Subject: Portable CNC cutter for our hire depots

Hello,

We hire out welding and cutting equipment to steelwork firms, and our depots pay for every repair. Customers keep asking for a portable CNC cutter, plasma and flame, that works on their own tables. We would take 300 a year.

It must cut a full 1500 x 3000 mm sheet in one setting, traverse at 6 m/min and hold outlines within 1 mm. It carries one machine torch at a time, 35 mm barrel, 2 kg with its leads: plasma, from a 100 A source supplied with it, or oxy-fuel. In plasma cutting it should find the plate and follow its warp by itself.

The tables have a flat bearer along one long side, 300 mm wide, with 9 mm holes in pairs 220 mm apart. Plate up to 30 mm thick lies on slats 110 mm lower, and the torch must rise 40 mm clear of it. On some tables the plate lies level with the bearer; there we cut up to 10 mm. Forklifts load from the other three sides, which must stay clear. Behind the bearer there are 2 m of free floor.

Four people lift the machine on, so 100 kg at most without the plasma source, and nothing longer than 4 m. Yards go down to -20 °C, with sparks and grinding dust. The machine gets 220 V; the source has its own 380 V and air. Gas comes on EN 560 unions, G1/4 right-hand for oxygen and G3/8 left-hand for fuel, with flashback protection to ISO 5175-1. After an emergency stop or power cut, nothing may restart by itself.

Our depots have hand tools only, and wearing parts should come from any bearing dealer. We are aiming at 2,400 euros ex works, without source and torches.

The maker is a machine and sheet-metal shop. It cannot mill or grind anything longer than 2.2 m, and its fitters have no alignment instruments.

Regards,
Purchasing, equipment hire

**Design reasoning**

## What the sheet and the table ask

The torch must cover 1500 x 3000 mm from a bearer on one side, with nothing standing on the other three. So the torch hangs far out from a narrow base. Everything else follows from that overhang, the 100 kg and a shop that cannot machine a 3 m guideway.

| Choice | Option | Verdict |
|---|---|---|
| Structure | Gantry on two rails | A second rail like the first adds about 46 kg, some 130 kg in all, and stands on the loading side |
| | Fixed arm with a trolley | The arm always covers the plate; a 1.7 kg gearmotor riding out adds 1.7 x 9.81 x 1.79 = 30 N m |
| | **Arm that slides through a carriage** | Draws back for loading; its motor and the power electronics stay over the rail |
| Guides | Profiled linear guides | Want a machined seat 3.5 m long |
| | **Grooved rollers on round shafts** | The shafts lie in extruded grooves |
| Long drive | Ball screw | 20 mm thick and 3.2 m long, it whips near 235 rpm; a 5 mm lead needs 1200 |
| | **Rack and pinion** | Stiffness does not fall with length |

The rail is 273 x 60 x 3500 mm, the beam 60 x 32 x 2126 mm. The torch works from 243 to 1779 mm off the rail's middle, so the sheet may start anywhere from 93 to 129 mm from the bearer's edge.

## Holding the overhang

I estimate 12 kg for the beam with its hose bar, centred 0.75 m out at full reach, and 8 kg at the tip, 1.79 m out. That rolls the carriage with 9.81 x (12 x 0.75 + 8 x 1.79) = 229 N m. The machine would tip off the table, so four M8 T-bolts, in slots 220 mm apart, hold the rail to the bearer's holes.

Six rollers grip the rail, three a side. The beam runs along the front of an upright guide plate, and on each side of the rail a pair of rollers straddles that plate, 20 mm before and behind its mid-plane. With 42 kg on the rail and the shafts 259 mm apart, each roller of the loaded pair carries (229 / 0.259 + 42 x 9.81 / 2) / 2 = 545 N if they share the load evenly. I estimate a static safety of only 1.2. A rail half as wide would put about 990 N on them, which they would not stand.

Four more rollers, in pairs 280 mm apart, hold the beam. The worst carries 229 / 0.28 + 20 x 9.81 / 2 = 920 N. Their static safety has to be worked out too.

Extrusions vary in width, and the fitters cannot measure alignment. So the left rail rollers and the upper beam rollers sit on eccentric spacers with 1.5 mm throw, set with a spanner.

## Pinions that stay seated in dirty racks

X and Y share one drive: a 1.2 N m stepper, a 5:1 planetary reducer and a 20-tooth pinion of module 1.5. One motor turn moves 18.85 mm, so a full step is 0.09 mm and 6 m/min needs 5.3 turns a second.

| Axis | Needed | Available |
|---|---|---|
| Y | 42 kg at 1 m/s² and roller drag: under 150 N | 250 N rated, 350 N peak |
| X | 20 kg likewise: about 100 N | 250 N rated, 350 N peak |
| Z | about 3 kg: 30 N | 140 N rated, 280 N peak |

A fixed centre distance would need careful setting, and would leave backlash. Instead the motor sits on a plate that pivots 70 mm beside the pinion. A 145 N spring, 132 mm from the pivot, seats the teeth with 145 x 132 / 70 = 270 N. At peak thrust the teeth push back with 350 x (tan 20° + 15 / 70) = 200 N, so they stay in. A cam lifts the pinion 3.4 mm, more than the 3 mm of tooth engagement, and the carriage then moves by hand. In one direction the thrust also presses the teeth together, with 270 + 350 x 15 / 70 = 345 N, so the reducer's shaft sees up to 490 N, some 40 mm from its face; its supplier must confirm that.

## A lifter that stays where it stops

A 24 V gearmotor turns a Tr10 x 2 screw at 960 rpm, 32 mm/s. The 4° lead angle holds the torch without a brake. The slide runs on two 10 mm rods in plain bronze bushes, because the torch hangs 123 mm in front of them and a crash would dent ball bushes.

The slide has 100 mm between its ends; switches stop it about 4 mm short of each. The torch's tip then goes from 2 mm under the slats to 90 mm over them. Turning the torch's knuckle upward lifts it by 76 mm for level tables.

Plasma height comes from arc voltage. The plate is found by a contact cap on the torch, which a high-voltage relay disconnects before the arc starts.

## Gas, arc and signals on a moving beam

The beam has three cells: two unbroken gas hoses below, the lifter's bolts in the middle, a ten-core cable above. No wire shares the gas cell. The unions stand in the open behind the beam's left end. Three valves at the tip each carry a flashback arrestor.

The 26 mm torch lead would not fit inside, so it is tied to a bar 270 mm above the beam's middle and hangs past the beam's end to the floor.

One pole of the stop button cuts drives, lifter, valves and arc start. The other drops a self-holding relay, and only the reset button and then the start key bring the machine back.

## Materials and processes at 300 a year

| Pieces | Material | Process, and what it asks |
|---|---|---|
| Rail, beam | 6063-T6 | Extruded, sawn, drilled in jigs; constant section, open grooves rolled shut on the shafts |
| Shafts, guide rods | hardened shaft steel | Cut to length |
| Racks, pinions | C45 | Toothed from bar; the rail's rack in two lengths, the beam's in one of 1597 mm |
| Chassis, guide plate | 6061-T6 | Laser-cut; roller seats bored in one setting |
| Drive brackets, lifter blocks, slide, torch clamp | 6061-T6 | Milled from bar |
| Motor plates, end plates, beam caps | S235 | Laser-cut flat plate; motor plates ground to 5.9 mm |
| Housing, skirts | DC01 | Laser-cut, folded, powder coated |
| Lifter cover, heat shield | 304 | Laser-cut, the cover also folded; bare, as they face the sparks |
| Spacers, stops, coupling | 11SMnPb30 | Turned from bar |

Rollers, gearmotors, screw and nut, bushes, controller, power supply, valves, torches and source are bought.

## Building and repairing with hand tools

1. Roll the shafts into rail and beam; screw on the racks.
2. Feed the beam between the guide plate's rollers, then dowel the plate to the chassis.
3. Slide the carriage onto the rail and set the eccentrics while they lie open; then add skirts, Y drive and shelf.
4. Fit the housing, and plug its leads in through the controller's opening, which stays the service hatch.
5. Bolt on the lifter, built on the bench; add hoses, bar and torch.

Each roller is a standard SG25 on one M8 bolt.

## Check against the brief

- **Sheet:** met, with 3060 mm between sensors lengthways and 1536 mm across. A stroke of just 1500 mm would leave no play for laying the sheet; the beam and its rack are long enough to give it 36 mm. A sensor that trips at the first edge of its button does so 4 mm early, and 1536 - 2 x 4 = 1528 mm still cover the sheet.
- **6 m/min:** met; 5.3 motor turns a second, with 250 N rated where under 150 N are needed.
- **Outline within 1 mm:** missed at full reach with the 1 m/s² above: the tip's 8 kg then bend the beam sideways by an estimated 8 x 1640³ / (3 x 70,000 x 110,000) = 1.5 mm. A gentler cutting acceleration and the bow allowed in the rail have to be worked out, then tested.
- **Torches:** met for the barrel, as one 35 mm clamp takes either; missed for the 2 kg until the rail's rollers are larger.
- **Finding and following the plate:** provided for plasma; to be tested.
- **Height:** met on the lower slats; 60 mm over 30 mm plate, less the sag below. On level tables the torch's tip reaches 56 mm over the bearer, so 46 mm over 10 mm plate and about 41 mm with the sag. That is too near 40 mm for an estimate, so there the barrel must be clamped higher.
- **Floor behind:** met; about 1.78 m with the beam drawn back, which leaves some 0.22 m for the bend of the customer's gas hoses.
- **Clear sides:** missed; the three sides are clear with the beam drawn back, but the valves then still hang over the sheet's first 160 mm, where a plate on the forks could tear them open. They and their arrestors must move back beside the gas unions, and one of the three hoses then needed must run along the bar, as the gas cell holds only two. How valves and hoses fit there and pass the carriage at full reach has to be worked out. The move leaves the lifter's edge, the torch and its leads over the sheet, still a miss: a longer reach, with the sheet laid further out, has to be worked out, or the buyer asked to allow them there; how fast the flame answers through the longer hoses is to be tested.
- **Mass and length:** met as drawn; an estimated 87 kg of 100, and 3.5 m of 4. The larger rollers and their rail must keep within the 13 kg left.
- **Cold:** to be tested for the bought electronics and for the joint in the rail's rack, whose 0.8 mm gap all but closes. The shafts are safe: cooling by 40 K shortens the rail 1.6 mm more than them, and they have 3 mm of room.
- **Sparks and dust:** rollers and bearings are sealed, but the racks run open; to be tested.
- **Supply:** met; 220 V, 300 W.
- **Gas and restart:** met by layout, with EN 560 unions G1/4 right-hand and G3/8 left-hand and three ISO 5175-1 arrestors; the stop circuit is to be tested.
- **Repairs:** met for the hand tools, missed for some of the dealer's parts. Rollers, bearings and bushes are stock sizes, and the rollers change with hand tools, those on the rail once the carriage is off it. Bushes must be pressed in, so each depot gets a draw bolt with a sizing mandrel, which does it with a spanner but is still to be designed. Pinions, racks and lead screw come from the maker, and the rolled-in shafts only with their rail or beam. Would the buyer accept the other parts from the maker?
- **Volume:** 300 a year suits two extrusion dies, jigs and laser work. Nothing over 2.2 m is milled or ground; the rail is only sawn, drilled and tapped, and its grooves rolled shut.
- **Price:** not costed; parts and hours have yet to be set against the 2,400 euros. Rolled-in shafts, one drive design for two axes and steppers without encoders serve it.

The thin roller safety I do not accept, as the arm could fall: a roller whose neighbour sits loose carries 2 x 545 = 1090 N, and its static safety drops to 1.2 / 2 = 0.6. Safe holding is missed. The rail rollers must be a larger stock size that bears this alone; that size, the pitch of the pairs and a rail section with room for them have to be worked out, and the carriage gets heavier.

Weak spots that stay open: a torch that I estimate hangs 5 mm lower at full reach. The height controller takes that out in plasma cutting; in flame cutting the operator must, and a trial has to show that he can. The torch holder is rigid, so a collision loads the lifter; it needs a breakaway joint, which the model lacks.

## An arm not yet safe to hire out

The model that follows still has the small rollers on its rail and the gas valves at the beam's tip. Both hold up its release.

design.py (build123d, millimetres) builds the pieces and their assembly, and ends with product, the parts list, where each made piece names the folder of its shop programs. Its other words: bodies: what moves as one, the first standing still; joins: how the copies of a body hold; joints: a tree, each at 0 in the pose drawn; stops: copies that meet at the end of a range; couples: gears, screws, belts and cables; springs: their two ends; cables: drawn only; order: each copy with the way it comes from, and how far; show: about six seconds of the product at work; stands: false if it is held, hung or bolted down; mounted: what a wall, door or bench holds; beside: lies by the product; bends: pressed aside as the other moves; yearly: how many are made in a year; spec: the ratings, loads, sizes and flows of such a product; drives: what moves each axis; tools: tool points with their payload; unit: two parts of one bought reducer or screw. Part 1 of 4:

FILE: design.py
"""Portable cantilever CNC plasma and flame cutter, 1500 x 3000 mm."""
import math
from collections import namedtuple

from build123d import *


RIGHT, LEFT, BACK, FRONT, UP, DOWN = (1, 0, 0), (-1, 0, 0), (0, 1, 0), (0, -1, 0), (0, 0, 1), (0, 0, -1)
SIDES = (-1, 1)

# Stock and threads
SHEET, BEND_R, PLATE = 1.5, 1.5, 6
LEAD_IN, GAP, BUSH_PRESS, BEARING_PRESS = 0.5, 0.2, 0.03, 0.015
PITCH = {2: 0.4, 3: 0.5, 4: 0.7, 5: 0.8, 6: 1, 8: 1.25, 12: 1.5, 16: 1, 20: 1, 22: 1}
CLEAR = {2: 2.4, 3: 3.4, 4: 4.5, 5: 5.5, 6: 6.6, 8: 9}
CAP_HEAD = {2: (3.8, 1.5), 3: (5.5, 2.5), 4: (7, 3), 5: (8.5, 4), 6: (10, 5), 8: (13, 6)}
SINK, M3_CBORE, M4_CBORE, M5_CBORE = 2.24, (6, 3.5), (8, 4.5), (10, 5.5)
ROLLER_WASHER, LIFTER_WASHER, GROMMET_HOLE = (8.4, 21, 4), (6.4, 17, 3), 10
CLINCH = {3: (4.2, 6.3, 1.5), 4: (5.4, 7.9, 2)}  # hole, body, height

# Rail: x across, y from the near end, z from its underside
TABLE_H, BED_DROP = 800, 110  # the rail lies on the raised bearer of the user's table, whose slats are BED_DROP lower
WORK_T, CUT_GAP, PIERCE_GAP = 10, 4, 8  # a plate on those slats, and the torch's heights over it
RAIL_W, RAIL_H, RAIL_L = 273, 60, 3500
RAIL_CUT = RAIL_L - 2 * PLATE
RAIL_WALL, WEB_X, BOSS_D, BOSS_Z = 3.2, 77, 12, (15, 42)  # cells and screw bosses
SLOT_X, SLOT_MOUTH, SLOT_W, SLOT_LIP, SLOT_H = 110, 8.4, 17, 4, 10.5  # slots for M8 T-bolts
T_BOLT_Y = (500, 3000)
FLUTE_Z, FLUTE_DEEP = (12, 20), 1.5
SHAFT_D, SHAFT_SUNK = 10, 2
SHAFT_END_GAP = 1.5  # room at each end for the aluminium to shrink in the cold
GROOVE_W, CREASE_OFF, CREASE = 10.3, 6.5, (1, 1)  # a shaft's groove as extruded, and the tracks of the wheels that roll it shut
SHAFT_X, SHAFT_Z, TRACK_Z = 129.5, 42, (33, 52)
SEAT_X, SEAT_Z, SEAT_T, RIB_W, RIB_H = 99, 56, 7, 2, 1

# Racks and pinions: module 1.5, 20 degrees
MODULE, PRESSURE, BACKLASH = 1.5, 20, 0.12
TOOTH = math.pi * MODULE
RACK_TEETH, RACK_SIZE, RACK_L = 331, 15, 1559
RACK_BACK = RACK_SIZE - MODULE
RACK_HOLE_BACK, RACK_HOLE_PITCH, RACK_CBORE = 7.7, 257, (8, 5)
RACK_HOLES = [k * RACK_HOLE_PITCH for k in range(-3, 4)]
BEAM_RACK_TEETH, BEAM_RACK_L, BEAM_RACK_HOLES = 339, 1597, [k * 263 for k in range(-3, 4)]  # long enough to leave play for laying the sheet
RAIL_RACK_START = 209
RAIL_RACK_Y = [RAIL_RACK_START + (k + 0.5) * RACK_TEETH * TOOTH for k in range(2)]
RAIL_PITCH_X = SEAT_X - RACK_BACK
RAIL_SCREW_X = RAIL_PITCH_X + RACK_HOLE_BACK
PINION_TEETH, PINION_W, PINION_L, PINION_HUB, PINION_BORE, PINION_SCREW_Z = 20, 14, 37, 22, 12, 19
PINION_R = MODULE * PINION_TEETH / 2
KEY, KEY_L, KEY_FLOOR, KEYWAY_TO, KEY_Z = 4, 25, 3.5, 7.8, -26  # DIN 6885 A 4 x 4
STOP_D, STOP_H, STOP_SPIGOT = 12, 4, (7.9, 2)
SENSOR_D, SENSOR_PITCH, SENSOR_L, SENSOR_GAP, SENSOR_OFF = 8, 1, 30, 1.2, 15  # limit sensors of X and Y: they see a steel button 9 before the stop
TARGET_X = (RACK_SIZE + GAP) / 2 - SEAT_X
DOG_OUT = 2  # the carriage's button stands outside the rail's stops, clear of the pinion's teeth

# Carriage: y from its front wall
CAR_Y, CAR_W, CAR_L = 1254, 334, 430
BROW_Z, ROOF_Z, SLOPE = 171, 287, 30
SLOPE_Y = (ROOF_Z - BROW_Z) / math.tan(math.radians(SLOPE))
HOOD_Z, WALL_Z, SKIRT_Z, COVER_Z = 73, 64, 38, 58
STOP_NOTCH = (18, 4)
CHASSIS_Z, CHASSIS_T, CHASSIS_INSET = 76, 10, 2
CHASSIS_W, CHASSIS_L = CAR_W - 2 * (SHEET + GAP), CAR_L - 2 * CHASSIS_INSET
DECK_Z = CHASSIS_Z + CHASSIS_T
GUIDE_Y, GUIDE_T = 381, 12
GUIDE_MID = GUIDE_Y + GUIDE_T / 2
COVER_W, COVER_TOP, COVER_SCREW_Z = 346, 293, (105, 270)
GUIDE_W, GUIDE_H = COVER_W - 2 * (SHEET + GAP), 205
GUIDE_SCREW_X, DOWEL_X, DOWEL = (-115, -20, 50, 115), (-70, 70), (5, 16)
GUIDE_WINDOWS = [(x, z, 100, 36) for x in (-65, 65) for z in (190, 258)]  # air and cable ways
HOUSING_SCREW_Y = (30, 180, 330)
SKIRT_DEEP, SKIRT_SCREW_X, SKIRT_SCREW_Y, SKIRT_NOTCH = 26, 150, 78, 24
FAN_AT, FAN, FAN_T, FAN_HOLES, FAN_BORE, GUARD, GUARD_T, GUARD_FOOT = (252, 186), 92, 25, 82.5, 86, 97, 10, 3
ESTOP_AT, WALL_SOCKETS = (165, 168), [(216, 114), (186, 114)]
SHIELD = [(25, 92), (260, 92), (260, 270), (205, 270), (25, 166)]  # heat shield on the torch side
SHIELD_SCREWS, SHIELD_GAP = [(45, 110), (240, 110), (240, 250), (45, 155)], 5
MAINS_AT, MAINS_CUT, MAINS_SCREWS, MAINS_DEEP = (-70, 256), (48, 28), 40, 22  # fused mains switch
INLET_AT, INLET_D, INLET_DEEP = (411, 150), 20, 14  # the cord screws on from the left, so that it hangs clear of the rail
RESET_AT, RESET_DEEP, PANEL_HOLE = (40, 256), 20, 16.4
VENT, VENT_PITCH, VENT_COUNT, VENT_Z = (60, 4), (75, 10), (3, 6), 165
EARTH_AT, WALL_EARTH_AT = (-135, 256), (150, 215)

# Rollers: SG25, for 10 mm shafts
ROLLER_D, ROLLER_W, ROLLER_BORE, ROLLER_RACE, ROLLER_REACH = 30, 14, 8, 13.5, 18
SPACER_AF, SPACER_HEX_L, SPACER_D, SPACER_L, SPACER_SPIGOT, SPACER_BORE = 20, 14, 16, 27, (14, 8), 8.1
ECCENTRIC = 1.5  # takes up the width tolerance of the extrusions
Y_PAIR_PITCH, X_ROLLER_X = 40, 140  # on each side a pair straddles the guide plate and shares the beam's roll moment
Y_PAIR = [GUIDE_MID + s * Y_PAIR_PITCH / 2 for s in SIDES]
Y_ROLLERS = [(s * (SHAFT_X + ROLLER_REACH), y) for s in (1, -1) for y in (CAR_L - Y_PAIR[0], *Y_PAIR)]

# Drive unit of X and Y: origin on the reducer's face, y toward the rack, z toward the motor
NEMA, NEMA_HOLES, NEMA_PILOT, REDUCER_L, STEPPER_L = 57, 47.14, 38.1, 53, 56  # NEMA 23
PINION_SHOULDER, MOTOR_LEAD = 8, (0, 32.5, 80)
PIVOT_X, GUIDE_PIN_X, PIVOT_D, PIVOT_L, SWING, OVERTRAVEL = 70, -40, 8, 6, 2.8, 1.2
KEEPER_Y, KEEPER_SLOT = -21, (10.6, 8.6)  # a shoulder screw beside the pivot takes the tipping of the teeth on a short radius
CAM_X, CAM_D, CAM_THROW, CAM_GAP, CAM_WINDOW, CAM_AF, CAM_H = 45, 14, 1.2, 0.8, (18, 16.7), 16, (7, 15)  # turned until the plate stops, it lifts the pinion out of the rack
MOTOR_PLATE_HALF, MOTOR_PLATE_END, MOTOR_PLATE_T, TONGUE = 31, -51, 5.9, 7  # ground, to swing under 6 mm shoulders
SPRING_X, SPRING_Y, SPRING_D, SPRING_WIRE, SPRING_FITTED, SPRING_FREE, SPRING_COILS = -62, -28, 14, 2.2, 38, 48, 10  # 145 N, which is 270 N at the pinion
BRACKET_X, BRACKET_Y, BRACKET_T, BRACKET_NOTCH = (-72, 95), (-33.5, 11), 15, 21
LUG_W, LUG_H, SPRING_POCKET = 20, 12, 2
BRACKET_FACE_SCREWS, BRACKET_EDGE_SCREWS = [(-45.5, -27), (88, -27)], (-30, 50)
Y_PINION_Y, X_PINION_X = 262, -50
Y_PINION_X = RAIL_PITCH_X - PINION_R
PINION_WINDOW, PINION_WINDOW_X, SWING_POCKET = 40, Y_PINION_X - 2.5, (100, 12, 3)

# Console: x across, y up the slope from the panel's middle
PANEL_W, PANEL_H, PANEL_T, PANEL_UP = 300, 204, 5, 121
PANEL_TRAY, PANEL_BOX, PANEL_SCREWS = (274, 180, 28), (220, 150, 88), (288, 140)  # it lifts out from the front, and its opening is the service hatch
PANEL_PORTS = [(PANEL_BOX[0] / 2 + 6, y, -60) for y in (40, 0, -40)]
SCREEN_AT, SCREEN = (-43, 22), (154, 96)
KEY_PITCH, KEY_CAP, KEY_WELL = (19.5, 18), (14, 12), 2
KEYPADS = {"number": ((82, 28), 3, 5), "function": ((121, 37), 1, 4), "jog": ((82, -52), 3, 3), "soft": ((-18, -70), 6, 1),
           "enter": ((121, -8), 1, 1), "start": ((121, -39), 1, 1), "halt": ((121, -68), 1, 1)}
USB_AT = (-105, -72)

# Electrics under the hood
SHELF_Z, SHELF_W, SHELF_Y, SHELF_LIP = 232, 276, (222, 378), 12
PILLAR_AF, PILLARS = 12, [(s * 126, y) for s in SIDES for y in (232, 296)]
SUPPLY, SUPPLY_Y, SUPPLY_SCREWS, TERMINAL_H = (220, 62, 31), 255, 150, 16
DRIVER, DRIVER_AT, DRIVER_SCREWS = (116, 69, 27), [(60, 342), (-60, 342)], 106
BOARD, BOARD_AT, BOARD_LIFT, HEADER_H = (160, 110, 1.6), (-50, 135), 8, 9
BOARD_SCREWS = [(x, s * 50) for x in (-75, 0, 75) for s in SIDES]
BOARD_PLUGS = {"supply": (-62, 44), "stop": (-40, 44), "drives": (-16, 44), "fan": (12, 44), "reset": (28, 44), "limits": (52, 44),
               "height": (44, 26), "beam": (-52, 6), "source": (-14, 6), "control": (44, 6)}
HEIGHT_BOX, HEIGHT_AT, HEIGHT_SCREWS = (70, 80, 28), (105, 125), 92

# Beam: y from its front face, z from its middle
BEAM_Y, BEAM_Z, BEAM_X = 338, 165, -51
BEAM_L, BEAM_H, BEAM_D = 2126, 60, 32  # the stroke, the carriage, the lifter and a finger's gap at each stop
BEAM_WALL, BEAM_FLANGE, BEAM_SHAFT_Y, BEAM_RACK_Y, BEAM_PITCH_Z = 3, (11, 12), 9, 23, -30.5
BEAM_SHAFT_Z = BEAM_H / 2 - SHAFT_SUNK
BOLT_CELL_Z, BOLT_CELL_H, CELL_WALL = 4, 7.4, 1.8  # three cells: gas hoses below, the lifter's bolts, the cable above
HOSE_Y, HOSE_Z, CABLE_AT, HOSE_SLOT = (10.4, 21.6), -7.75, (13, 13.75), (125, 14, 6)  # the hoses leave by a slot in the back
PINION_RELIEF = (1.5, 2.5)
BEAM_ENDS = [BEAM_X + s * BEAM_L / 2 for s in SIDES]
BEAM_RACK_X = -74
BEAM_SCREW_Z = BEAM_PITCH_Z + RACK_HOLE_BACK
BEAM_OPENING = (4, 74)
X_ROLLERS = [(s * X_ROLLER_X, BEAM_Z + k * (BEAM_SHAFT_Z + ROLLER_REACH)) for k in SIDES for s in SIDES]
CAP_H, CAP_SCREWS = 66, [(23, 25), (18.5, -25)]
INLET_CAP_W, CAP_UNIONS, CAP_WINDOW = 64, [(48, -15), (48, 15)], (16, 2, 26, 35)
POST_X, POST_Y, POST_D, POST_L, POST_SPIGOT = (-1003, 960), 23, 12, 232, (11.5, 18)
FOOT_AF, FOOT_H, FOOT_THREAD, FOOT_RELIEF, FOOT_PRESS = 16, 30, 12, (6.2, 2), 0.04
BAR, BAR_WALL, BAR_X = 15, 2, (-1076, 975)
BAR_Z = BEAM_H / 2 + POST_L + BAR / 2
LEAD_D, LEAD_OFF = 26, (-21, 9.5)
FLAME_X, FLAME_OFF = 362, (5.5, 25)
FLAME_BARBS, FLAME_L = [(0, 12), (-11, -3), (11, -3)], 228
TIE_W, TIE_T, WHITE_TIE_X, BLACK_TIE_X, TORCH_TIE_X = 5, 1, (724, 929), (-1046, -800, -100), 537  # the outermost tie keeps the hanging lead off the carriage at full reach
HOSE_STRAP, HOSE_STRAP_AT = (22, 25, 19), (868, -6.5, 70.5)

# Lifter: origin under the middle of its back
LIFT_X, LIFT_Z, LIFT_W, LIFT_D, LIFT_H, LIFT_T = 988, 142, 80, 60, 150, 10
LIFT_IN_W, LIFT_IN_D = LIFT_W - 2 * (SHEET + GAP), LIFT_D - SHEET - GAP
MOUNT_X, MOUNT_Z = (-40, 160), (-7, 138)
LIFT_BOLTS, LIFT_DOWELS = [[(x, BEAM_Z + BOLT_CELL_Z - LIFT_Z) for x in row] for row in ((-29.5, 6), (-19, 17))]
LIFT_DOWEL_L, LIFT_SCREWS, LIFT_SOCKET, LIFT_GROMMETS = 20, [(s * 15, 112) for s in SIDES], (0, 85), [(0, 101), (54, 120)]
LIFT_DOWEL_FITS = [(DOWEL[0] + 0.02, True), (5.2, False)]  # hole, reamed: one dowel locates, the other's hole takes up the error of pitch
SENSE_RELAY, SENSE_RELAY_AT, SENSE_RELAY_SCREWS, SENSE_RELAY_EAR = (16, 58, 19), (37, 94), 76, (10, 3)  # behind the mounting plate
END_SCREW_X, LIFT_COVER_Z = 27, (35, 115)
ROD_X, ROD_Y, ROD_SUNK, BUSH = 26, -22, 6, (16, 30)  # plain bronze bushes, which the overhung torch cannot dent
SCREW_AT, SCREW_D, SCREW_LEAD = (8, -39), 10, 2  # Tr10 x 2
NUT_BODY, NUT_FLANGE, NUT_SCREWS = (14, 20), (25, 5), 19.5
TOP_BEARING, LOW_BEARING, TOP_BEARING_SUNK = (8, 22, 7, 12.5), (6, 19, 6, 10.2), 5  # 608 and 626
SLIDE_W, SLIDE_Y, SLIDE_H, SLIDE_Z, SLIDE_NOTCH = 74, (-55, -11), 30, 102, 12
DRAWBAR_X, DRAWBAR_Y, DRAWBAR_W, DRAWBAR_T, DRAWBAR_SCREWS = -22, -48, 28, 8, (8, 22)
STOOL_D, STOOL_H, STOOL_BORE, LIFT_MOTOR, LIFT_MOTOR_PCD, LIFT_MOTOR_BOSS = 38, 34, 19.5, (37, 91), 31, (12, 5)
COUPLING_D, COUPLING_L, COUPLING_SCREW_Z, FLAT, MOTOR_SHAFT_D = 18, 26, (7, 20), 0.5, 6
SWITCH_Z, SWITCH, SWITCH_SCREWS = (21, 129), (10.2, 6.4, 19.8), 9.5  # subminiature size
SWITCH_BASE, SWITCH_FREE, SWITCH_PRESSED = -2.9, 12.7, 9.2  # from its screws; it trips at 10.7 +-0.8
MOTOR_WIRE_AT = (-3, -20.5)
ARM_Z, ARM_D, ARM_L = -20, 12, 72
KNUCKLE, KNUCKLE_Y, KNUCKLE_TOP, KNUCKLE_DROP = (22, 16, 62), -102, 13, 38
CLAMP_D, CLAMP_H, CLAMP_EAR, CLAMP_SCREW_X, CLAMP_SLIT = 54, 32, (46, 20), 37, 2
TORCH_D, TORCH_OFF = 35, (21, -CLAMP_D / 2)  # 35 mm machine torch barrel: the clamp takes either torch
TORCH_Z, CUP_L, NOZZLE_L, TIP_L, SENSE_TAB = (-68, 114), 30, 8, 10, (0, 15, 3)

# Gas: EN 560 unions, G1/4 right-hand for oxygen and G3/8 left-hand for fuel; ISO 3821 hose 5 x 11
OXYGEN, FUEL, GAS_PITCH, GAS_BORE = (13.16, 17), (16.66, 19), 1.337, 4  # thread, across flats
STUB_L, PORT_L, INLET_STUB_L, UNION_HEX_L, UNION_NUT_L, LOCK_NUT_T = 10, 8, 23, 5, 14, 4
HOSE_D, BARB_D, BARB_L, FERRULE_D = 11, 5.6, 14, 13
VALVE_X, VALVE_PITCH, VALVE_Z, VALVE, VALVE_SCREWS = 86, 30, 48, (24, 26, 42), [(-8, -8), (8, 8)]
COIL, COIL_GAP, ELBOW, ELBOW_NECK, FUEL_TURN, ARRESTOR = (26, 30, 32), 4, 16, 4, 55, (20, 50)

# Plasma source: origin on the floor under the middle of its front
SOURCE_AT, SOURCE_TURN = (-529, 922, 0), 2
SOURCE_W, SOURCE_L, SOURCE_H, SOURCE_FOOT, SOURCE_KNEE, SOURCE_RAKE, SOURCE_RIM, SOURCE_BACK = 258, 525, 385, 25, 265, 45, 4, 14
HANDLE_Y, HANDLE_SPAN, HANDLE_H = (72, 492), 136, 42
SOURCE_PORT_Z, SOURCE_PORTS = 68, {"torch": -84, "switch": -43, "pilot": -3, "work": 71}

Drilled = namedtuple("Drilled", "at along d depth tap tap_depth sink ream flat pitch", defaults=(0, 0, 0, False, False, 0))


def tapped(m, at, along, deep, pitch=0):
    """A thread of size m, drilled two pitches deeper."""
    pitch = pitch or PITCH[m]
    return Drilled(at, along, round(m - pitch + 0.01, 1), deep + 2 * pitch, m, deep, pitch=pitch)


def corners(w, h):
    return [(i * w / 2, j * h / 2) for i in SIDES for j in SIDES]


def facing(at, way):
    """The place at a point whose z axis points that way."""
    return Plane(at, z_dir=way).location


def front_plane(y):
    """Sketched in x and z; extrudes toward the front."""
    return Plane.XZ.offset(-y)


def block(xs, ys, zs, mode=Mode.ADD):
    with Locations((sum(xs) / 2, sum(ys) / 2, sum(zs) / 2)):
        Box(abs(xs[1] - xs[0]), abs(ys[1] - ys[0]), abs(zs[1] - zs[0]), mode=mode)


def rod(d, length, at=(0, 0, 0), along=UP, mode=Mode.ADD):
    with Locations(facing(at, along)):
        Cylinder(d / 2, length, align=(Align.CENTER, Align.CENTER, Align.MIN), mode=mode)


def outline(points, mode=Mode.ADD):
    area = sum(a[0] * b[1] - a[1] * b[0] for a, b in zip(points, [*points[1:], points[0]]))
    Polygon(*(points if area > 0 else points[::-1]), align=None, mode=mode)


def turned(profile, at=(0, 0, 0), along=UP, mode=Mode.ADD):
    """Revolves a profile of (radius, height) about a line."""
    axis = Plane(at, z_dir=along)
    with BuildSketch(Plane(at, x_dir=axis.x_dir, z_dir=-axis.y_dir)) as half:
        outline(profile)
    revolve(half.sketch, Axis(at, along), mode=mode)


def hexagon(af, length, at=(0, 0, 0), along=UP, mode=Mode.ADD):
    with BuildSketch(Plane(at, z_dir=along)) as flats:
        RegularPolygon(af / 2, 6, major_radius=False)
    extrude(flats.sketch, length, mode=mode)


def pad(w, h, r, length, plane=Plane.XY, at=((0, 0),), mode=Mode.ADD):
    with BuildSketch(plane) as face:
        with Locations(*at):
            RectangleRounded(w, h, r)
    extrude(face.sketch, length, mode=mode)


def drill(holes):
    for h in holes:
        r, mouth = h.d / 2, (h.tap or h.d) / 2
        top = [(h.sink / 2, 0), (mouth, h.sink / 2 - mouth)] if h.sink else [(mouth, 0)]
        thread = [(mouth, h.tap_depth), (r, h.tap_depth)] if h.tap else []
        turned([(0, 0), *top, *thread, (r, h.depth), (0, h.depth + (0 if h.flat else 0.6 * r))], h.at, h.along, Mode.SUBTRACT)


def seat(d, at, along, depth):
    """A bored seat with a flat floor and a lead-in."""
    return Drilled(at, along, d, depth, sink=d + 2 * LEAD_IN, ream=True, flat=True)


def near(sketch, points):
    return [v for v in sketch.vertices() if any(math.dist((v.X, v.Y), p) < 0.01 for p in points)]


def bent_section(plane, outside):
    """Sheet that follows these outside corners, which all turn left."""
    ways = [(Vector(b) - Vector(a)).normalized() for a, b in zip(outside, outside[1:])]
    lefts = [Vector(-w.Y, w.X) for w in ways]
    inside = [tuple(Vector(p) + (a + b) * (SHEET / (1 + a.dot(b))))[:2] for p, a, b in zip(outside, [lefts[0], *lefts], [*lefts, lefts[-1]])]
    with BuildSketch(plane) as section:
        outline([*outside, *inside[::-1]])
        fillet(near(section, outside[1:-1]), BEND_R + SHEET)
        fillet(near(section, inside[1:-1]), BEND_R)
    return section.sketch


def pan(w, h, deep):
    """An upright sheet on y = 0 with its top and both ends folded toward the front."""
    bend, edge = BEND_R + SHEET, SHEET + GAP
    extrude(bent_section(Plane.XY, [(w / 2, -deep), (w / 2, 0), (-w / 2, 0), (-w / 2, -deep)]), h - bend)
    extrude(bent_section(Plane.YZ, [(0, 0), (0, h), (-deep, h)]), w / 2 - bend, both=True)
    block((edge - w / 2, w / 2 - edge), (-deep, -bend - SHEET), (h - SHEET, h))
    for s in SIDES:
        block((s * w / 2, s * (w / 2 - SHEET)), (-deep, -bend - SHEET), (0, h - edge))


def shaft_groove(place, rolled):
    """Opens toward the y of its place. The shaft is laid into the plain U, and two wheels roll the lips over it."""
    with BuildSketch(mode=Mode.PRIVATE) as groove:
        if rolled:
            Circle(SHAFT_D / 2)
            for x in (-CREASE_OFF, CREASE_OFF):
                outline([(x, SHAFT_SUNK - CREASE[1]), (x + CREASE[0] / 2, SHAFT_SUNK), (x - CREASE[0] / 2, SHAFT_SUNK)])
        else:
            with Locations((0, GROOVE_W - SHAFT_D / 2)):
                SlotOverall(2 * GROOVE_W, GROOVE_W, rotation=90)
    return place * groove.sketch


def stop_holes(at, along, thick):
    return [tapped(4, at, along, thick + 2), Drilled(at, along, RACK_CBORE[0], STOP_SPIGOT[1] + 0.3)]


# ---------------------------------------------------------------- rail
RAIL_STOP_Y = [y + s * RACK_HOLES[-1] for s, y in zip(SIDES, RAIL_RACK_Y)]
RAIL_BOSSES = [(s * WEB_X, z) for s in SIDES for z in BOSS_Z]
RAIL_HOLES = [*[tapped(4, (RAIL_SCREW_X, y + k - RAIL_L / 2, SEAT_Z), DOWN, SEAT_T + 2) for y in RAIL_RACK_Y for k in RACK_HOLES],
              *[h for y in RAIL_STOP_Y for h in stop_holes((TARGET_X, y - RAIL_L / 2, SEAT_Z), DOWN, SEAT_T)],
              *[tapped(6, (x, s * RAIL_CUT / 2, z), (0, -s, 0), 16) for s in SIDES for x, z in RAIL_BOSSES]]


def rail_section(rolled):
    groove = shaft_groove(Pos(SHAFT_X, SHAFT_Z) * Rot(0, 0, -90), rolled)
    edge, track, wall = RAIL_W / 2, SHAFT_X + SHAFT_SUNK, RAIL_WALL
    seat_in, boss = SEAT_X - RACK_SIZE - GAP, SHAFT_X - SHAFT_D / 2 - wall
    slot_in, slot_out = SLOT_X - SLOT_W / 2 - wall, SLOT_X + SLOT_W / 2 + wall
    with BuildSketch() as section:
        outline([(0, 0), (edge, 0), (edge, FLUTE_Z[0]), (edge - FLUTE_DEEP, FLUTE_Z[0]), (edge - FLUTE_DEEP, FLUTE_Z[1]), (edge, FLUTE_Z[1]),
                 (edge, TRACK_Z[0]), (track, TRACK_Z[0]), (track, TRACK_Z[1]), (edge, TRACK_Z[1]), (edge, RAIL_H),
                 (SEAT_X + RIB_W, RAIL_H), (SEAT_X + RIB_W, RAIL_H + RIB_H), (SEAT_X, RAIL_H + RIB_H), (SEAT_X, SEAT_Z),
                 (seat_in, SEAT_Z), (seat_in, RAIL_H + RIB_H), (seat_in - RIB_W, RAIL_H + RIB_H), (seat_in - RIB_W, RAIL_H), (0, RAIL_H)])
        fillet(near(section, [(edge, 0), (edge, RAIL_H)]), 1.5)
        with Locations((SLOT_X, SLOT_LIP / 2)):
            Rectangle(SLOT_MOUTH, SLOT_LIP, mode=Mode.SUBTRACT)
        with Locations((SLOT_X, (SLOT_LIP + SLOT_H) / 2)):
            Rectangle(SLOT_W, SLOT_H - SLOT_LIP, mode=Mode.SUBTRACT)
        add(groove, mode=Mode.SUBTRACT)
        with Locations((WEB_X / 2, RAIL_H / 2)):
            RectangleRounded(WEB_X - wall, RAIL_H - 2 * wall, 2, mode=Mode.SUBTRACT)
        with BuildSketch(mode=Mode.SUBTRACT) as cell:
            outline([(WEB_X + wall / 2, wall), (slot_in, wall), (slot_in, SLOT_H + wall), (slot_out, SLOT_H + wall), (slot_out, wall), (track, wall),
                     (track, TRACK_Z[0] - wall), (boss, TRACK_Z[0] + wall), (boss, RAIL_H - wall), (SEAT_X + wall, RAIL_H - wall),
                     (SEAT_X + wall, SEAT_Z - SEAT_T), (WEB_X + wall / 2, SEAT_Z - SEAT_T)])
            fillet(cell.vertices(), 1)
        with Locations(*[(WEB_X, z) for z in BOSS_Z]):
            Circle(BOSS_D / 2)
        mirror(about=Plane.YZ)
    return section.sketch


def make_rail(rolled=True):
    section = Plane.XZ * rail_section(rolled)
    with BuildPart() as rail:
        extrude(section, RAIL_CUT / 2, both=True)
        drill(RAIL_HOLES)
    return rail.part


def shaft(length):
    with BuildPart() as bar:
        Cylinder(SHAFT_D / 2, length)
    return bar.part


def make_rail_shaft():
    return shaft(RAIL_CUT - 2 * SHAFT_END_GAP)


END_PLATE_HOLES = [Drilled((x, z, PLATE), DOWN, CLEAR[6], PLATE, sink=SINK * 6) for x, z in RAIL_BOSSES]


def make_end_plate():
    with BuildPart() as plate:
        pad(RAIL_W, RAIL_H, 2, PLATE, at=[(0, RAIL_H / 2)])
        drill(END_PLATE_HOLES)
    return plate.part


def rack_bar(count, length, holes):
    """Along x with its pitch line on y = 0; it ends short of half gaps, so that two lengths lie in pitch without touching."""
    root, lean = -1.25 * MODULE, math.tan(math.radians(PRESSURE))
    flanks = [(s * (TOOTH / 4 - y * lean), y) for s, y in ((-1, root), (-1, MODULE), (1, MODULE), (1, root))]
    teeth = [((k - count // 2) * TOOTH + x, y) for k in range(count) for x, y in flanks]
    with BuildPart() as rack:
        with BuildSketch():
            outline([(-length / 2, -RACK_BACK), (-length / 2, root), *teeth, (length / 2, root), (length / 2, -RACK_BACK)])
        extrude(amount=RACK_SIZE)
        with Locations(*[(x, -RACK_HOLE_BACK, RACK_SIZE) for x in holes]):
            CounterBoreHole(CLEAR[4] / 2, RACK_CBORE[0] / 2, RACK_CBORE[1], RACK_SIZE)
    return rack.part


def make_rack():
    return rack_bar(RACK_TEETH, RACK_L, RACK_HOLES)


def make_beam_rack():
    return rack_bar(BEAM_RACK_TEETH, BEAM_RACK_L, BEAM_RACK_HOLES)


STOP_PROFILE = [(STOP_SPIGOT[0] / 2 - 0.3, -STOP_SPIGOT[1]), (STOP_SPIGOT[0] / 2, 0.3 - STOP_SPIGOT[1]), (STOP_SPIGOT[0] / 2, 0), (STOP_D / 2, 0), (STOP_D / 2, STOP_H)]
STOP_HOLES = [Drilled((0, 0, STOP_H), DOWN, CLEAR[4], STOP_H + STOP_SPIGOT[1], sink=SINK * 4)]


def make_travel_stop():
    with BuildPart() as stop:
        turned([(0, -STOP_SPIGOT[1]), *STOP_PROFILE, (0, STOP_H)])
        drill(STOP_HOLES)
    return stop.part


# ---------------------------------------------------------------- carriage
def on_deck(x, y):
    return (x, y, CHASSIS_T)


X_DRIVE_Y = BEAM_Y + BEAM_RACK_Y + PINION_W - PINION_L - PINION_SHOULDER
Y_BRACKET_SCREWS = [(Y_PINION_X + v, Y_PINION_Y - u) for u, v in BRACKET_FACE_SCREWS]
X_BRACKET_SCREWS = [(X_PINION_X + u, X_DRIVE_Y + MOTOR_PLATE_T + BRACKET_T / 2) for u in BRACKET_EDGE_SCREWS]
SKIRT_SCREWS = [(x, CAR_L / 2 + y) for x, y in corners(2 * SKIRT_SCREW_X, 2 * SKIRT_SCREW_Y)]
BOARD_POSTS = [(BOARD_AT[0] + x, BOARD_AT[1] + y) for x, y in BOARD_SCREWS]
Y_SENSORS = [(TARGET_X, Y_PINION_Y + s * SENSOR_OFF) for s in SIDES]
X_SENSORS = [(X_PINION_X + s * SENSOR_OFF, BEAM_Z + BEAM_SCREW_Z) for s in SIDES]
HEIGHT_POSTS = [(HEIGHT_AT[0], HEIGHT_AT[1] + s * HEIGHT_SCREWS / 2) for s in SIDES]
SWING_POCKET_AT = (X_PINION_X, X_DRIVE_Y + MOTOR_PLATE_T / 2)
CHASSIS_HOLES = [*[Drilled(on_deck(x, y + ECCENTRIC * (x < 0)), DOWN, SPACER_SPIGOT[0], CHASSIS_T, ream=True) for x, y in Y_ROLLERS],
                 *[Drilled(on_deck(x, GUIDE_MID), DOWN, CLEAR[6], CHASSIS_T) for x in GUIDE_SCREW_X],
                 *[Drilled(on_deck(x, GUIDE_MID), DOWN, DOWEL[0] - 0.02, CHASSIS_T, sink=DOWEL[0] + 2 * LEAD_IN, ream=True) for x in DOWEL_X],
                 *[Drilled(on_deck(*p), DOWN, CLEAR[5], CHASSIS_T) for p in X_BRACKET_SCREWS],
                 *[tapped(5, on_deck(*p), DOWN, CHASSIS_T + 2) for p in Y_BRACKET_SCREWS],
                 *[Drilled(on_deck(*p), DOWN, CLEAR[4], CHASSIS_T) for p in PILLARS + SKIRT_SCREWS],
                 *[tapped(4, on_deck(*p), DOWN, CHASSIS_T + 2) for p in HEIGHT_POSTS],
                 *[tapped(SENSOR_D, on_deck(*p), DOWN, CHASSIS_T + 2, SENSOR_PITCH) for p in Y_SENSORS],
                 *[tapped(3, on_deck(*p), DOWN, CHASSIS_T + 2) for p in BOARD_POSTS],
                 *[tapped(4, (s * CHASSIS_W / 2, y, CHASSIS_T / 2), (-s, 0, 0), 10) for s in SIDES for y in HOUSING_SCREW_Y],
                 *stop_holes((RAIL_SCREW_X + DOG_OUT, Y_PINION_Y, 0), UP, CHASSIS_T)]


def chassis_outline():
    with BuildSketch() as plan:
        with Locations((0, CAR_L / 2)):
            RectangleRounded(CHASSIS_W, CHASSIS_L, 3)
        with Locations((PINION_WINDOW_X, Y_PINION_Y)):
            Circle(PINION_WINDOW / 2, mode=Mode.SUBTRACT)
    return plan.sketch


def make_chassis():
    with BuildPart() as chassis:
        extrude(chassis_outline(), CHASSIS_T)
        pad(*SWING_POCKET[:2], 5, -SWING_POCKET[2], Plane.XY.offset(CHASSIS_T), [SWING_POCKET_AT], Mode.SUBTRACT)
        drill(CHASSIS_HOLES)
    return chassis.part


def on_guide(x, z):
    return (x, z - DECK_Z, GUIDE_T)


GUIDE_HOLES = [*[Drilled(on_guide(x + ECCENTRIC * (z > BEAM_Z), z), DOWN, SPACER_SPIGOT[0], GUIDE_T, sink=SPACER_SPIGOT[0] + 2 * LEAD_IN, ream=True) for x, z in X_ROLLERS],
               *stop_holes(on_guide(X_PINION_X, BEAM_Z + BEAM_SCREW_Z), DOWN, GUIDE_T),
               *[tapped(SENSOR_D, on_guide(*p), DOWN, GUIDE_T + 2, SENSOR_PITCH) for p in X_SENSORS],
               tapped(4, on_guide(*EARTH_AT), DOWN, GUIDE_T + 2),
               *[tapped(6, (x, 0, GUIDE_T / 2), BACK, 17) for x in GUIDE_SCREW_X],
               *[Drilled((x, 0, GUIDE_T / 2), BACK, DOWEL[0] + 0.02, 11, sink=DOWEL[0] + 2 * LEAD_IN, ream=True) for x in DOWEL_X],
               *[tapped(4, (s * GUIDE_W / 2, z - DECK_Z, GUIDE_T / 2), (-s, 0, 0), 10) for s in SIDES for z in COVER_SCREW_Z]]


def guide_outline(foot=0):
    with BuildSketch() as plan:
        with Locations((0, (GUIDE_H - foot) / 2)):
            Rectangle(GUIDE_W, GUIDE_H + foot)
        fillet(plan.vertices().group_by(Axis.Y)[-1], 2)
        for x, z, w, h in GUIDE_WINDOWS:
            with Locations((x, z - DECK_Z)):
                RectangleRounded(w, h, 8, mode=Mode.SUBTRACT)
    return plan.sketch


def make_guide_plate():
    """Stands across the chassis and carries the beam's four rollers."""
    with BuildPart() as plate:
        extrude(guide_outline(), GUIDE_T)
        drill(GUIDE_HOLES)
    return plate.part


SPIGOT_R = SPACER_SPIGOT[0] / 2 - 0.02
SPACER_NOSE = (ROLLER_RACE / 2 - 0.25, 2)


def spacer(throw):
    """Its shoulder lies on z = 0; the bolt hole is off the spigot by the throw."""
    with BuildPart() as part:
        hexagon(SPACER_AF, SPACER_HEX_L)
        rod(SPACER_D, SPACER_L - SPACER_NOSE[1])
        rod(2 * SPACER_NOSE[0], SPACER_L)
        turned([(0, 0), (SPIGOT_R, 0), (SPIGOT_R, LEAD_IN - SPACER_SPIGOT[1]), (SPIGOT_R - LEAD_IN, -SPACER_SPIGOT[1]), (0, -SPACER_SPIGOT[1])])
        rod(SPACER_BORE, SPACER_L + SPACER_SPIGOT[1], (-throw, 0, SPACER_L), DOWN, Mode.SUBTRACT)
    return part.part


def make_roller_spacer():
    return spacer(0)


def make_eccentric_spacer():
    return spacer(ECCENTRIC)


def make_skirt():
    """Guards the rail rollers on either side. It is screwed on from the deck, after they are set on the rail."""
    high, edge = CHASSIS_Z - SKIRT_Z, CHASSIS_W / 2
    with BuildPart() as skirt:
        pan(CHASSIS_L, high, SKIRT_DEEP)
        notches = [(s * (GUIDE_MID - CAR_L / 2), SHAFT_X + ROLLER_REACH - edge - SKIRT_NOTCH / 2) for s in SIDES]
        pad(Y_PAIR_PITCH + SKIRT_NOTCH + 2 * ECCENTRIC + 1, 2 * SKIRT_NOTCH, 6, -SHEET, Plane.XY.offset(high), notches, Mode.SUBTRACT)
        for s in SIDES:
            rod(CLINCH[4][0], SHEET, (s * SKIRT_SCREW_Y, SKIRT_SCREW_X - edge, high), DOWN, Mode.SUBTRACT)
    return skirt.part


LUG_X = (SPRING_X - LUG_W / 2, SPRING_X + LUG_W / 2)
LUG_FACE = SPRING_Y + SPRING_POCKET
SPRING_RELIEF = SPRING_D / 2 + 1 - MOTOR_PLATE_T / 2
SHOULDER_SCREWS = [(PIVOT_X, 0), (GUIDE_PIN_X, 0), (PIVOT_X, KEEPER_Y)]
BRACKET_HOLES = [*[tapped(6, (*p, 0), DOWN, BRACKET_T + 2) for p in (*SHOULDER_SCREWS, (CAM_X, 0))],
                 *[h for p in BRACKET_FACE_SCREWS for h in (Drilled((*p, 0), DOWN, CLEAR[5], BRACKET_T), Drilled((*p, 0), DOWN, *M5_CBORE, flat=True))],
                 *[tapped(5, (x, BRACKET_Y[0], -BRACKET_T / 2), BACK, 12) for x in BRACKET_EDGE_SCREWS],
                 Drilled((SPRING_X, LUG_FACE + 5, MOTOR_PLATE_T / 2), FRONT, SPRING_D + 1, SPRING_POCKET + 5, flat=True)]


def bracket_outline():
    with BuildSketch() as plan:
        with Locations((sum(BRACKET_X) / 2, sum(BRACKET_Y) / 2)):
            Rectangle(BRACKET_X[1] - BRACKET_X[0], BRACKET_Y[1] - BRACKET_Y[0])
        with Locations((0, BRACKET_NOTCH)):
            SlotCenterToCenter(2 * BRACKET_NOTCH, 2 * BRACKET_NOTCH, rotation=90, mode=Mode.SUBTRACT)
    return plan.sketch


def make_drive_bracket():
    """Lies flat for Y and stands on its edge for X; the motor plate swings on z = 0."""
    with BuildPart() as bracket:
        extrude(bracket_outline(), -BRACKET_T)
        block(LUG_X, (BRACKET_Y[0], LUG_FACE), (0, LUG_H))
        pad(2 * LUG_W, 2 * SPRING_FITTED, 5, -SPRING_RELIEF, at=[(LUG_X[0], LUG_FACE + SPRING_FITTED)], mode=Mode.SUBTRACT)
        drill(BRACKET_HOLES)
    return bracket.part


MOTOR_PLATE_HOLES = [seat(NEMA_PILOT + 0.05, (0, 0, MOTOR_PLATE_T), DOWN, MOTOR_PLATE_T),
                     Drilled((PIVOT_X, 0, MOTOR_PLATE_T), DOWN, PIVOT_D, MOTOR_PLATE_T, sink=PIVOT_D + 0.6, ream=True),
                     *[Drilled((x, y, 0), UP, CLEAR[4], MOTOR_PLATE_T, sink=SINK * 4 + 2 * GAP) for x, y in corners(NEMA_HOLES, NEMA_HOLES)]]


def motor_plate_outline():
    half, end, arm, play = MOTOR_PLATE_HALF, MOTOR_PLATE_END, SPRING_Y + SPRING_FITTED, 0.8
    stroke = (PIVOT_X - GUIDE_PIN_X) * math.sin(math.radians(SWING))
    rim = [(end, -14), (-half, -half), (PIVOT_X + 11, -half), (PIVOT_X + 11, 9), (half, half), (-half, half), (SPRING_X - 8, arm + 12)]
    tip = [(SPRING_X + s * TONGUE / 2, arm - TONGUE) for s in SIDES]
    with BuildSketch() as plan:
        outline([*rim, (SPRING_X - 8, arm), (tip[0][0], arm), *tip, (tip[1][0], arm), (end, arm)])
        fillet(near(plan, rim), 5)
        fillet(near(plan, tip), 1.5)
        with Locations((GUIDE_PIN_X, (stroke - OVERTRAVEL) / 2)):  # the teeth seat before the slot ends; its other end frees the pinion
            SlotOverall(stroke + OVERTRAVEL + PIVOT_D, PIVOT_D + play, rotation=90 - SWING / 2, mode=Mode.SUBTRACT)
        with Locations((PIVOT_X + KEEPER_Y * math.sin(math.radians(SWING / 2)), KEEPER_Y)):
            SlotOverall(*KEEPER_SLOT, mode=Mode.SUBTRACT)
        with Locations((CAM_X, CAM_THROW - CAM_D / 2 - CAM_GAP + CAM_WINDOW[1] / 2)):
            RectangleRounded(*CAM_WINDOW, 5, mode=Mode.SUBTRACT)
    return plan.sketch


def make_motor_plate():
    with BuildPart() as plate:
        extrude(motor_plate_outline(), MOTOR_PLATE_T)
        drill(MOTOR_PLATE_HOLES)
    return plate.part


CAM_HOLES = [Drilled((0, -CAM_THROW, CAM_H[1]), DOWN, 6.1, CAM_H[1] + 1)]


def make_release_cam():
    """Turned with a spanner against the motor plate's window; its screw clamps it either way."""
    with BuildPart() as cam:
        rod(CAM_D, CAM_H[0])
        hexagon(CAM_AF, CAM_H[1] - CAM_H[0], (0, 0, CAM_H[0]))
        drill(CAM_HOLES)
    return cam.part


def make_mesh_spring():
    with BuildPart() as spring:
        rod(SPRING_D, SPRING_FITTED)
        rod(SPRING_D - 2 * SPRING_WIRE, SPRING_FITTED, mode=Mode.SUBTRACT)
    return spring.part


PINION_HOLES = [tapped(4, (0, -PINION_HUB / 2, PINION_SCREW_Z), BACK, 8)]


def make_pinion():
    base, root, tip = PINION_R * math.cos(math.radians(PRESSURE)), PINION_R - 1.25 * MODULE, PINION_R + MODULE

    def unrolled(r):
        return math.tan(math.acos(base / r)) - math.acos(base / r)

    def on_flank(tooth, side, r):
        turn = 2 * math.pi * tooth / PINION_TEETH + side * ((TOOTH / 2 - BACKLASH) / (2 * PINION_R) + unrolled(PINION_R) - unrolled(max(r, base)))
        return (r * math.cos(turn), r * math.sin(turn))

    with BuildPart() as pinion:
        with BuildSketch():
            with BuildLine():
                for k in range(PINION_TEETH):
                    for s in SIDES:
                        Line(on_flank(k, s, root), on_flank(k, s, base))
                        Spline(*[on_flank(k, s, base + (tip - base) * i / 5) for i in range(6)])
                    RadiusArc(on_flank(k, -1, tip), on_flank(k, 1, tip), -tip)
                    RadiusArc(on_flank(k, 1, root), on_flank(k + 1, -1, root), -root)
            make_face()
        extrude(amount=PINION_W)
        turned([(0, 0), (PINION_HUB / 2, 0), (PINION_HUB / 2, PINION_L - LEAD_IN), (PINION_HUB / 2 - LEAD_IN, PINION_L), (0, PINION_L)])
        drill([seat(PINION_BORE, (0, 0, PINION_L), DOWN, PINION_L), *PINION_HOLES])
        block((0, KEYWAY_TO), (-KEY / 2, KEY / 2), (0, PINION_L), Mode.SUBTRACT)
    return pinion.part


HOUSING_END = GUIDE_Y - 0.5
CONSOLE = Plane(Vector(0, 0, BROW_Z) + Vector(0, PANEL_UP).rotate(Axis.X, SLOPE), x_dir=RIGHT, z_dir=Vector(UP).rotate(Axis.X, SLOPE))
HOOD_LINE = [(HOUSING_END, ROOF_Z), (SLOPE_Y, ROOF_Z), (0, BROW_Z)]


def make_hood():
    with BuildPart() as hood:
        extrude(bent_section(Plane.YZ, [*HOOD_LINE, (0, HOOD_Z)]), CAR_W / 2 - SHEET, both=True)
        pad(PANEL_TRAY[0] + 1, PANEL_TRAY[1] + 1, 3, -SHEET, CONSOLE, mode=Mode.SUBTRACT)
        with BuildSketch(CONSOLE):
            with Locations(*corners(*PANEL_SCREWS)):
                Circle(CLINCH[3][0] / 2)
        extrude(amount=-SHEET, mode=Mode.SUBTRACT)
        pad(STOP_NOTCH[0], 2 * STOP_NOTCH[1], 2, -SHEET, Plane.XZ, [(RAIL_SCREW_X, HOOD_Z)], Mode.SUBTRACT)
    return hood.part


def side_wall(holes):
    """Lies flat: x along the carriage, y upward."""
    with BuildPart() as wall:
        with BuildSketch() as side:
            outline([*HOOD_LINE, (0, WALL_Z), (HOUSING_END, WALL_Z)])
            fillet(near(side, HOOD_LINE[1:]), BEND_R + SHEET)
            with Locations((HOUSING_END, BEAM_Z)):
                RectangleRounded(2 * (HOUSING_END - BEAM_Y + BEAM_OPENING[0]), BEAM_OPENING[1], 3, mode=Mode.SUBTRACT)
            for at, d in [*holes, *[((y, CHASSIS_Z + CHASSIS_T / 2), CLEAR[4]) for y in HOUSING_SCREW_Y]]:
                with Locations(at):
                    Circle(d / 2, mode=Mode.SUBTRACT)
        extrude(amount=SHEET)
    return wall.part


FAN_SCREWS = [(FAN_AT[0] + y, FAN_AT[1] + z) for y, z in corners(FAN_HOLES, FAN_HOLES)]


def make_left_wall():
    return side_wall([(FAN_AT, FAN_BORE), (ESTOP_AT, 22.5), *[(p, PANEL_HOLE) for p in WALL_SOCKETS], *[(p, CLEAR[4]) for p in FAN_SCREWS]])


def make_right_wall():
    return side_wall([(WALL_EARTH_AT, CLEAR[4]), *[(p, CLINCH[4][0]) for p in SHIELD_SCREWS]])


def make_heat_shield():
    with BuildPart() as shield:
        with BuildSketch() as side:
            outline(SHIELD)
            fillet(side.vertices(), 8)
            with Locations(*SHIELD_SCREWS):
                Circle(CLEAR[4] / 2, mode=Mode.SUBTRACT)
        extrude(amount=SHEET)
    return shield.part


def make_rear_cover():
    with BuildPart() as cover:
        pan(COVER_W, COVER_TOP - COVER_Z, CAR_L - GUIDE_Y)
        with BuildSketch(Plane((0, 0, -COVER_Z), x_dir=RIGHT, z_dir=FRONT)):
            with Locations((0, COVER_Z)):
                RectangleRounded(RAIL_W + 7, 2 * (CHASSIS_Z + 1 - COVER_Z), 3)
            with Locations((0, VENT_Z)), GridLocations(*VENT_PITCH, *VENT_COUNT):
                SlotOverall(*VENT)
            with Locations(EARTH_AT):
                Circle(CLEAR[4] / 2)
            with Locations(RESET_AT):
                Circle(PANEL_HOLE / 2)
            with Locations(MAINS_AT):
                RectangleRounded(*MAINS_CUT, 1)
                with GridLocations(0, MAINS_SCREWS, 1, 2):
                    Circle(CLEAR[3] / 2)
        extrude(amount=SHEET, mode=Mode.SUBTRACT)
        rod(INLET_D + 2 * GAP, SHEET, (-COVER_W / 2, INLET_AT[0] - CAR_L, INLET_AT[1] - COVER_Z), RIGHT, Mode.SUBTRACT)
        for z in COVER_SCREW_Z:
            rod(CLEAR[4], COVER_W, (-COVER_W / 2, GUIDE_MID - CAR_L, z - COVER_Z), RIGHT, Mode.SUBTRACT)
    return cover.part


SUPPLY_POSTS = [(s * SUPPLY_SCREWS / 2, SUPPLY_Y) for s in SIDES]
DRIVER_POSTS = [(x + s * DRIVER_SCREWS / 2, y) for x, y in DRIVER_AT for s in SIDES]


def make_shelf():
    half = SHELF_W / 2
    with BuildPart() as shelf:
        extrude(bent_section(front_plane(SHELF_Y[1]), [(-half, SHELF_LIP), (-half, 0), (half, 0), (half, SHELF_LIP)]), SHELF_Y[1] - SHELF_Y[0])
        for places, d in ((PILLARS, CLEAR[4]), (SUPPLY_POSTS, CLEAR[3]), (DRIVER_POSTS, CLINCH[4][0])):
            with Locations(*places):
                Hole(d / 2)
    return shelf.part


PILLAR_L = SHELF_Z - DECK_Z
PILLAR_HOLES = [tapped(4, (0, 0, 0), UP, 12), tapped(4, (0, 0, PILLAR_L), DOWN, 12)]


def make_pillar():
    with BuildPart() as pillar:
        hexagon(PILLAR_AF, PILLAR_L)
        drill(PILLAR_HOLES)
    return pillar.part


def make_relay_board():
    with BuildPart() as board:
        Box(*BOARD, align=(Align.CENTER, Align.CENTER, Align.MIN))
        with Locations(*BOARD_SCREWS):
            Hole(1.6)
    return board.part


# ---------------------------------------------------------------- beam
BEAM_HOLES = [*[Drilled((BEAM_RACK_X + x - BEAM_X, BEAM_RACK_Y, BEAM_SCREW_Z), FRONT, 3.3, 8.3, 4, 7.1) for x in BEAM_RACK_HOLES],
              *[tapped(8, (x - BEAM_X, POST_Y, BEAM_H / 2), DOWN, BEAM_FLANGE[1] + 3) for x in POST_X],
              *[Drilled((LIFT_X + x - BEAM_X, 0, BOLT_CELL_Z), BACK, CLEAR[6], BEAM_D + 1) for x, _ in LIFT_BOLTS],
              *[Drilled((LIFT_X + x - BEAM_X, 0, BOLT_CELL_Z), BACK, d, 2 * BEAM_WALL, ream=ream) for (x, _), (d, ream) in zip(LIFT_DOWELS, LIFT_DOWEL_FITS)],
              *[tapped(4, (s * BEAM_L / 2, y, z), (-s, 0, 0), 12) for s in SIDES for y, z in CAP_SCREWS]]

def beam_section(rolled):
    top, wall, rebate = BEAM_H / 2, BEAM_WALL, BEAM_PITCH_Z + RACK_BACK
    floor, roof, web = BEAM_FLANGE[0] - top, top - BEAM_FLANGE[1], BEAM_RACK_Y - SEAT_T
    gas_roof, cable_floor = [BOLT_CELL_Z + s * (BOLT_CELL_H / 2 + CELL_WALL) for s in SIDES]
    edge, relief = BEAM_RACK_Y - PINION_RELIEF[0], PINION_RELIEF[1] - top
    grooves = [shaft_groove(Pos(BEAM_SHAFT_Y, s * BEAM_SHAFT_Z) * Rot(0, 0, 90 - 90 * s), rolled) for s in SIDES]
    with BuildSketch() as section:
        outline([(0, -top), (edge, -top), (edge, relief), (BEAM_RACK_Y, relief), (BEAM_RACK_Y, rebate), (BEAM_D, rebate), (BEAM_D, top), (0, top)])
        fillet(near(section, [(0, -top), (0, top), (BEAM_D, top)]), 1.5)
        add(grooves, mode=Mode.SUBTRACT)
        with BuildSketch(mode=Mode.SUBTRACT) as gas_cell:
            outline([(wall, floor), (web, floor), (web, rebate + wall), (BEAM_D - wall, rebate + wall), (BEAM_D - wall, gas_roof), (wall, gas_roof)])
            fillet(gas_cell.vertices(), 1.5)
        for z, high in ((BOLT_CELL_Z, BOLT_CELL_H), ((cable_floor + roof) / 2, roof - cable_floor)):
            with Locations((BEAM_D / 2, z)):
                RectangleRounded(BEAM_D - 2 * wall, high, 1, mode=Mode.SUBTRACT)
    return section.sketch


HOSE_SLOT_DEEP = BEAM_WALL + 2


def make_beam(rolled=True):
    section = Plane.YZ * beam_section(rolled)
    with BuildPart() as beam:
        extrude(section, BEAM_L / 2, both=True)
        with BuildSketch(front_plane(BEAM_D)):
            with Locations((-BEAM_L / 2, HOSE_Z)):
                RectangleRounded(2 * HOSE_SLOT[0], *HOSE_SLOT[1:])
        extrude(amount=HOSE_SLOT_DEEP, mode=Mode.SUBTRACT)
        drill(BEAM_HOLES)
    return beam.part


def make_beam_shaft():
    return shaft(BEAM_L - 2 * SHAFT_END_GAP)


CAP_HOLES = [Drilled((*p, 0), UP, CLEAR[4], PLATE) for p in CAP_SCREWS]
INLET_CAP_HOLES = [*CAP_HOLES, tapped(12, (*CABLE_AT, 0), UP, PLATE + 3), *[Drilled((*p, 0), UP, d, PLATE) for p, d in zip(CAP_UNIONS, (13.5, 17))]]


def cap_outline(window):
    wide = BEAM_D if window else INLET_CAP_W
    with BuildSketch() as plan:
        with Locations((wide / 2, 0)):
            RectangleRounded(wide, CAP_H, 3)
        if window:
            with Locations(CAP_WINDOW[:2]):
                RectangleRounded(*CAP_WINDOW[2:], 4, mode=Mode.SUBTRACT)
    return plan.sketch


def make_inlet_cap():
    """Reaches behind the beam, where it holds both gas unions in the open air."""
    with BuildPart() as cap:
        extrude(cap_outline(window=False), PLATE)
        drill(INLET_CAP_HOLES)
    return cap.part


def make_tip_cap():
    with BuildPart() as cap:
        extrude(cap_outline(window=True), PLATE)
        drill(CAP_HOLES)
    return cap.part


FOOT_HOLES = [Drilled((0, 0, FOOT_H), DOWN, POST_SPIGOT[0], POST_SPIGOT[1] + 2, ream=True)]
FOOT_STUD = [(3, -FOOT_THREAD), (4, 1 - FOOT_THREAD), (4, 0)]


def make_post_foot():
    """Gives the post a wide seat on the beam, and a spanner its hold."""
    r, deep = FOOT_RELIEF[0] / 2, FOOT_RELIEF[1]
    with BuildPart() as foot:
        hexagon(FOOT_AF, FOOT_H)
        turned([(0, -FOOT_THREAD), *FOOT_STUD, (0, 0)])
        turned([(r, 0), (FOOT_AF, 0), (FOOT_AF, -deep), (r, -deep)], mode=Mode.SUBTRACT)
        drill(FOOT_HOLES)
    return foot.part


POST_HOLES = [tapped(5, (0, 0, POST_L), DOWN, 12)]
POST_END, POST_SPIGOT_R = FOOT_H - POST_SPIGOT[1], (POST_SPIGOT[0] + FOOT_PRESS) / 2
POST_PROFILE = [(POST_SPIGOT_R - LEAD_IN, POST_END), (POST_SPIGOT_R, POST_END + 2 * LEAD_IN), (POST_SPIGOT_R, FOOT_H), (POST_D / 2, FOOT_H + LEAD_IN)]


def make_hose_post():
    """z = 0 is the top of the beam."""
    with BuildPart() as post:
        turned([(0, POST_END), *POST_PROFILE, (POST_D / 2, POST_L), (0, POST_L)])
        drill(POST_HOLES)
    return post.part


BAR_HOLES = [Drilled((x, 0, BAR / 2), DOWN, d, depth) for x in POST_X for d, depth in ((CLEAR[5], BAR), (10, 2 * BAR_WALL))]  # the heads pass the upper wall


def make_hose_bar():
    with BuildPart() as bar:
        with BuildSketch(Plane.YZ.offset(BAR_X[0])):
            RectangleRounded(BAR, BAR, BAR_WALL)
            Rectangle(BAR - 2 * BAR_WALL, BAR - 2 * BAR_WALL, mode=Mode.SUBTRACT)
        extrude(amount=BAR_X[1] - BAR_X[0])
        drill(BAR_HOLES)
    return bar.part


# ---------------------------------------------------------------- lifter
VALVE_ROW = [VALVE_X + k * VALVE_PITCH for k in range(3)]  # preheat oxygen, cutting oxygen, fuel
SENSE_RELAY_POSTS = [(SENSE_RELAY_AT[0], SENSE_RELAY_AT[1] + s * SENSE_RELAY_SCREWS / 2) for s in SIDES]
MOUNT_HOLES = [tapped(16, (*LIFT_SOCKET, 0), UP, PLATE + 2), *[Drilled((*p, 0), UP, CLEAR[5], PLATE) for p in LIFT_SCREWS],
               *[Drilled((*p, 0), UP, CLEAR[6], PLATE) for p in LIFT_BOLTS],
               *[Drilled((*p, 0), UP, DOWEL[0] - 0.02, PLATE + 1, sink=DOWEL[0] + 2 * LEAD_IN, ream=True) for p in LIFT_DOWELS],
               *[tapped(3, (*p, 0), UP, PLATE + 2) for p in SENSE_RELAY_POSTS],
               *[Drilled((at + x, VALVE_Z + z, 0), UP, CLEAR[4], PLATE) for at in VALVE_ROW for x, z in VALVE_SCREWS]]


def mount_outline():
    with BuildSketch() as plan:
        with Locations((sum(MOUNT_X) / 2, sum(MOUNT_Z) / 2)):
            RectangleRounded(MOUNT_X[1] - MOUNT_X[0], MOUNT_Z[1] - MOUNT_Z[0], 6)
        with Locations(*LIFT_GROMMETS):
            Circle(GROMMET_HOLE / 2, mode=Mode.SUBTRACT)
    return plan.sketch


def make_mounting_plate():
    """Carries the lifter in front, and screens the gas valves behind it from sparks. It is light, to spare the rollers at full reach."""
    with BuildPart() as plate:
        extrude(mount_outline(), PLATE)
        drill(MOUNT_HOLES)
    return plate.part
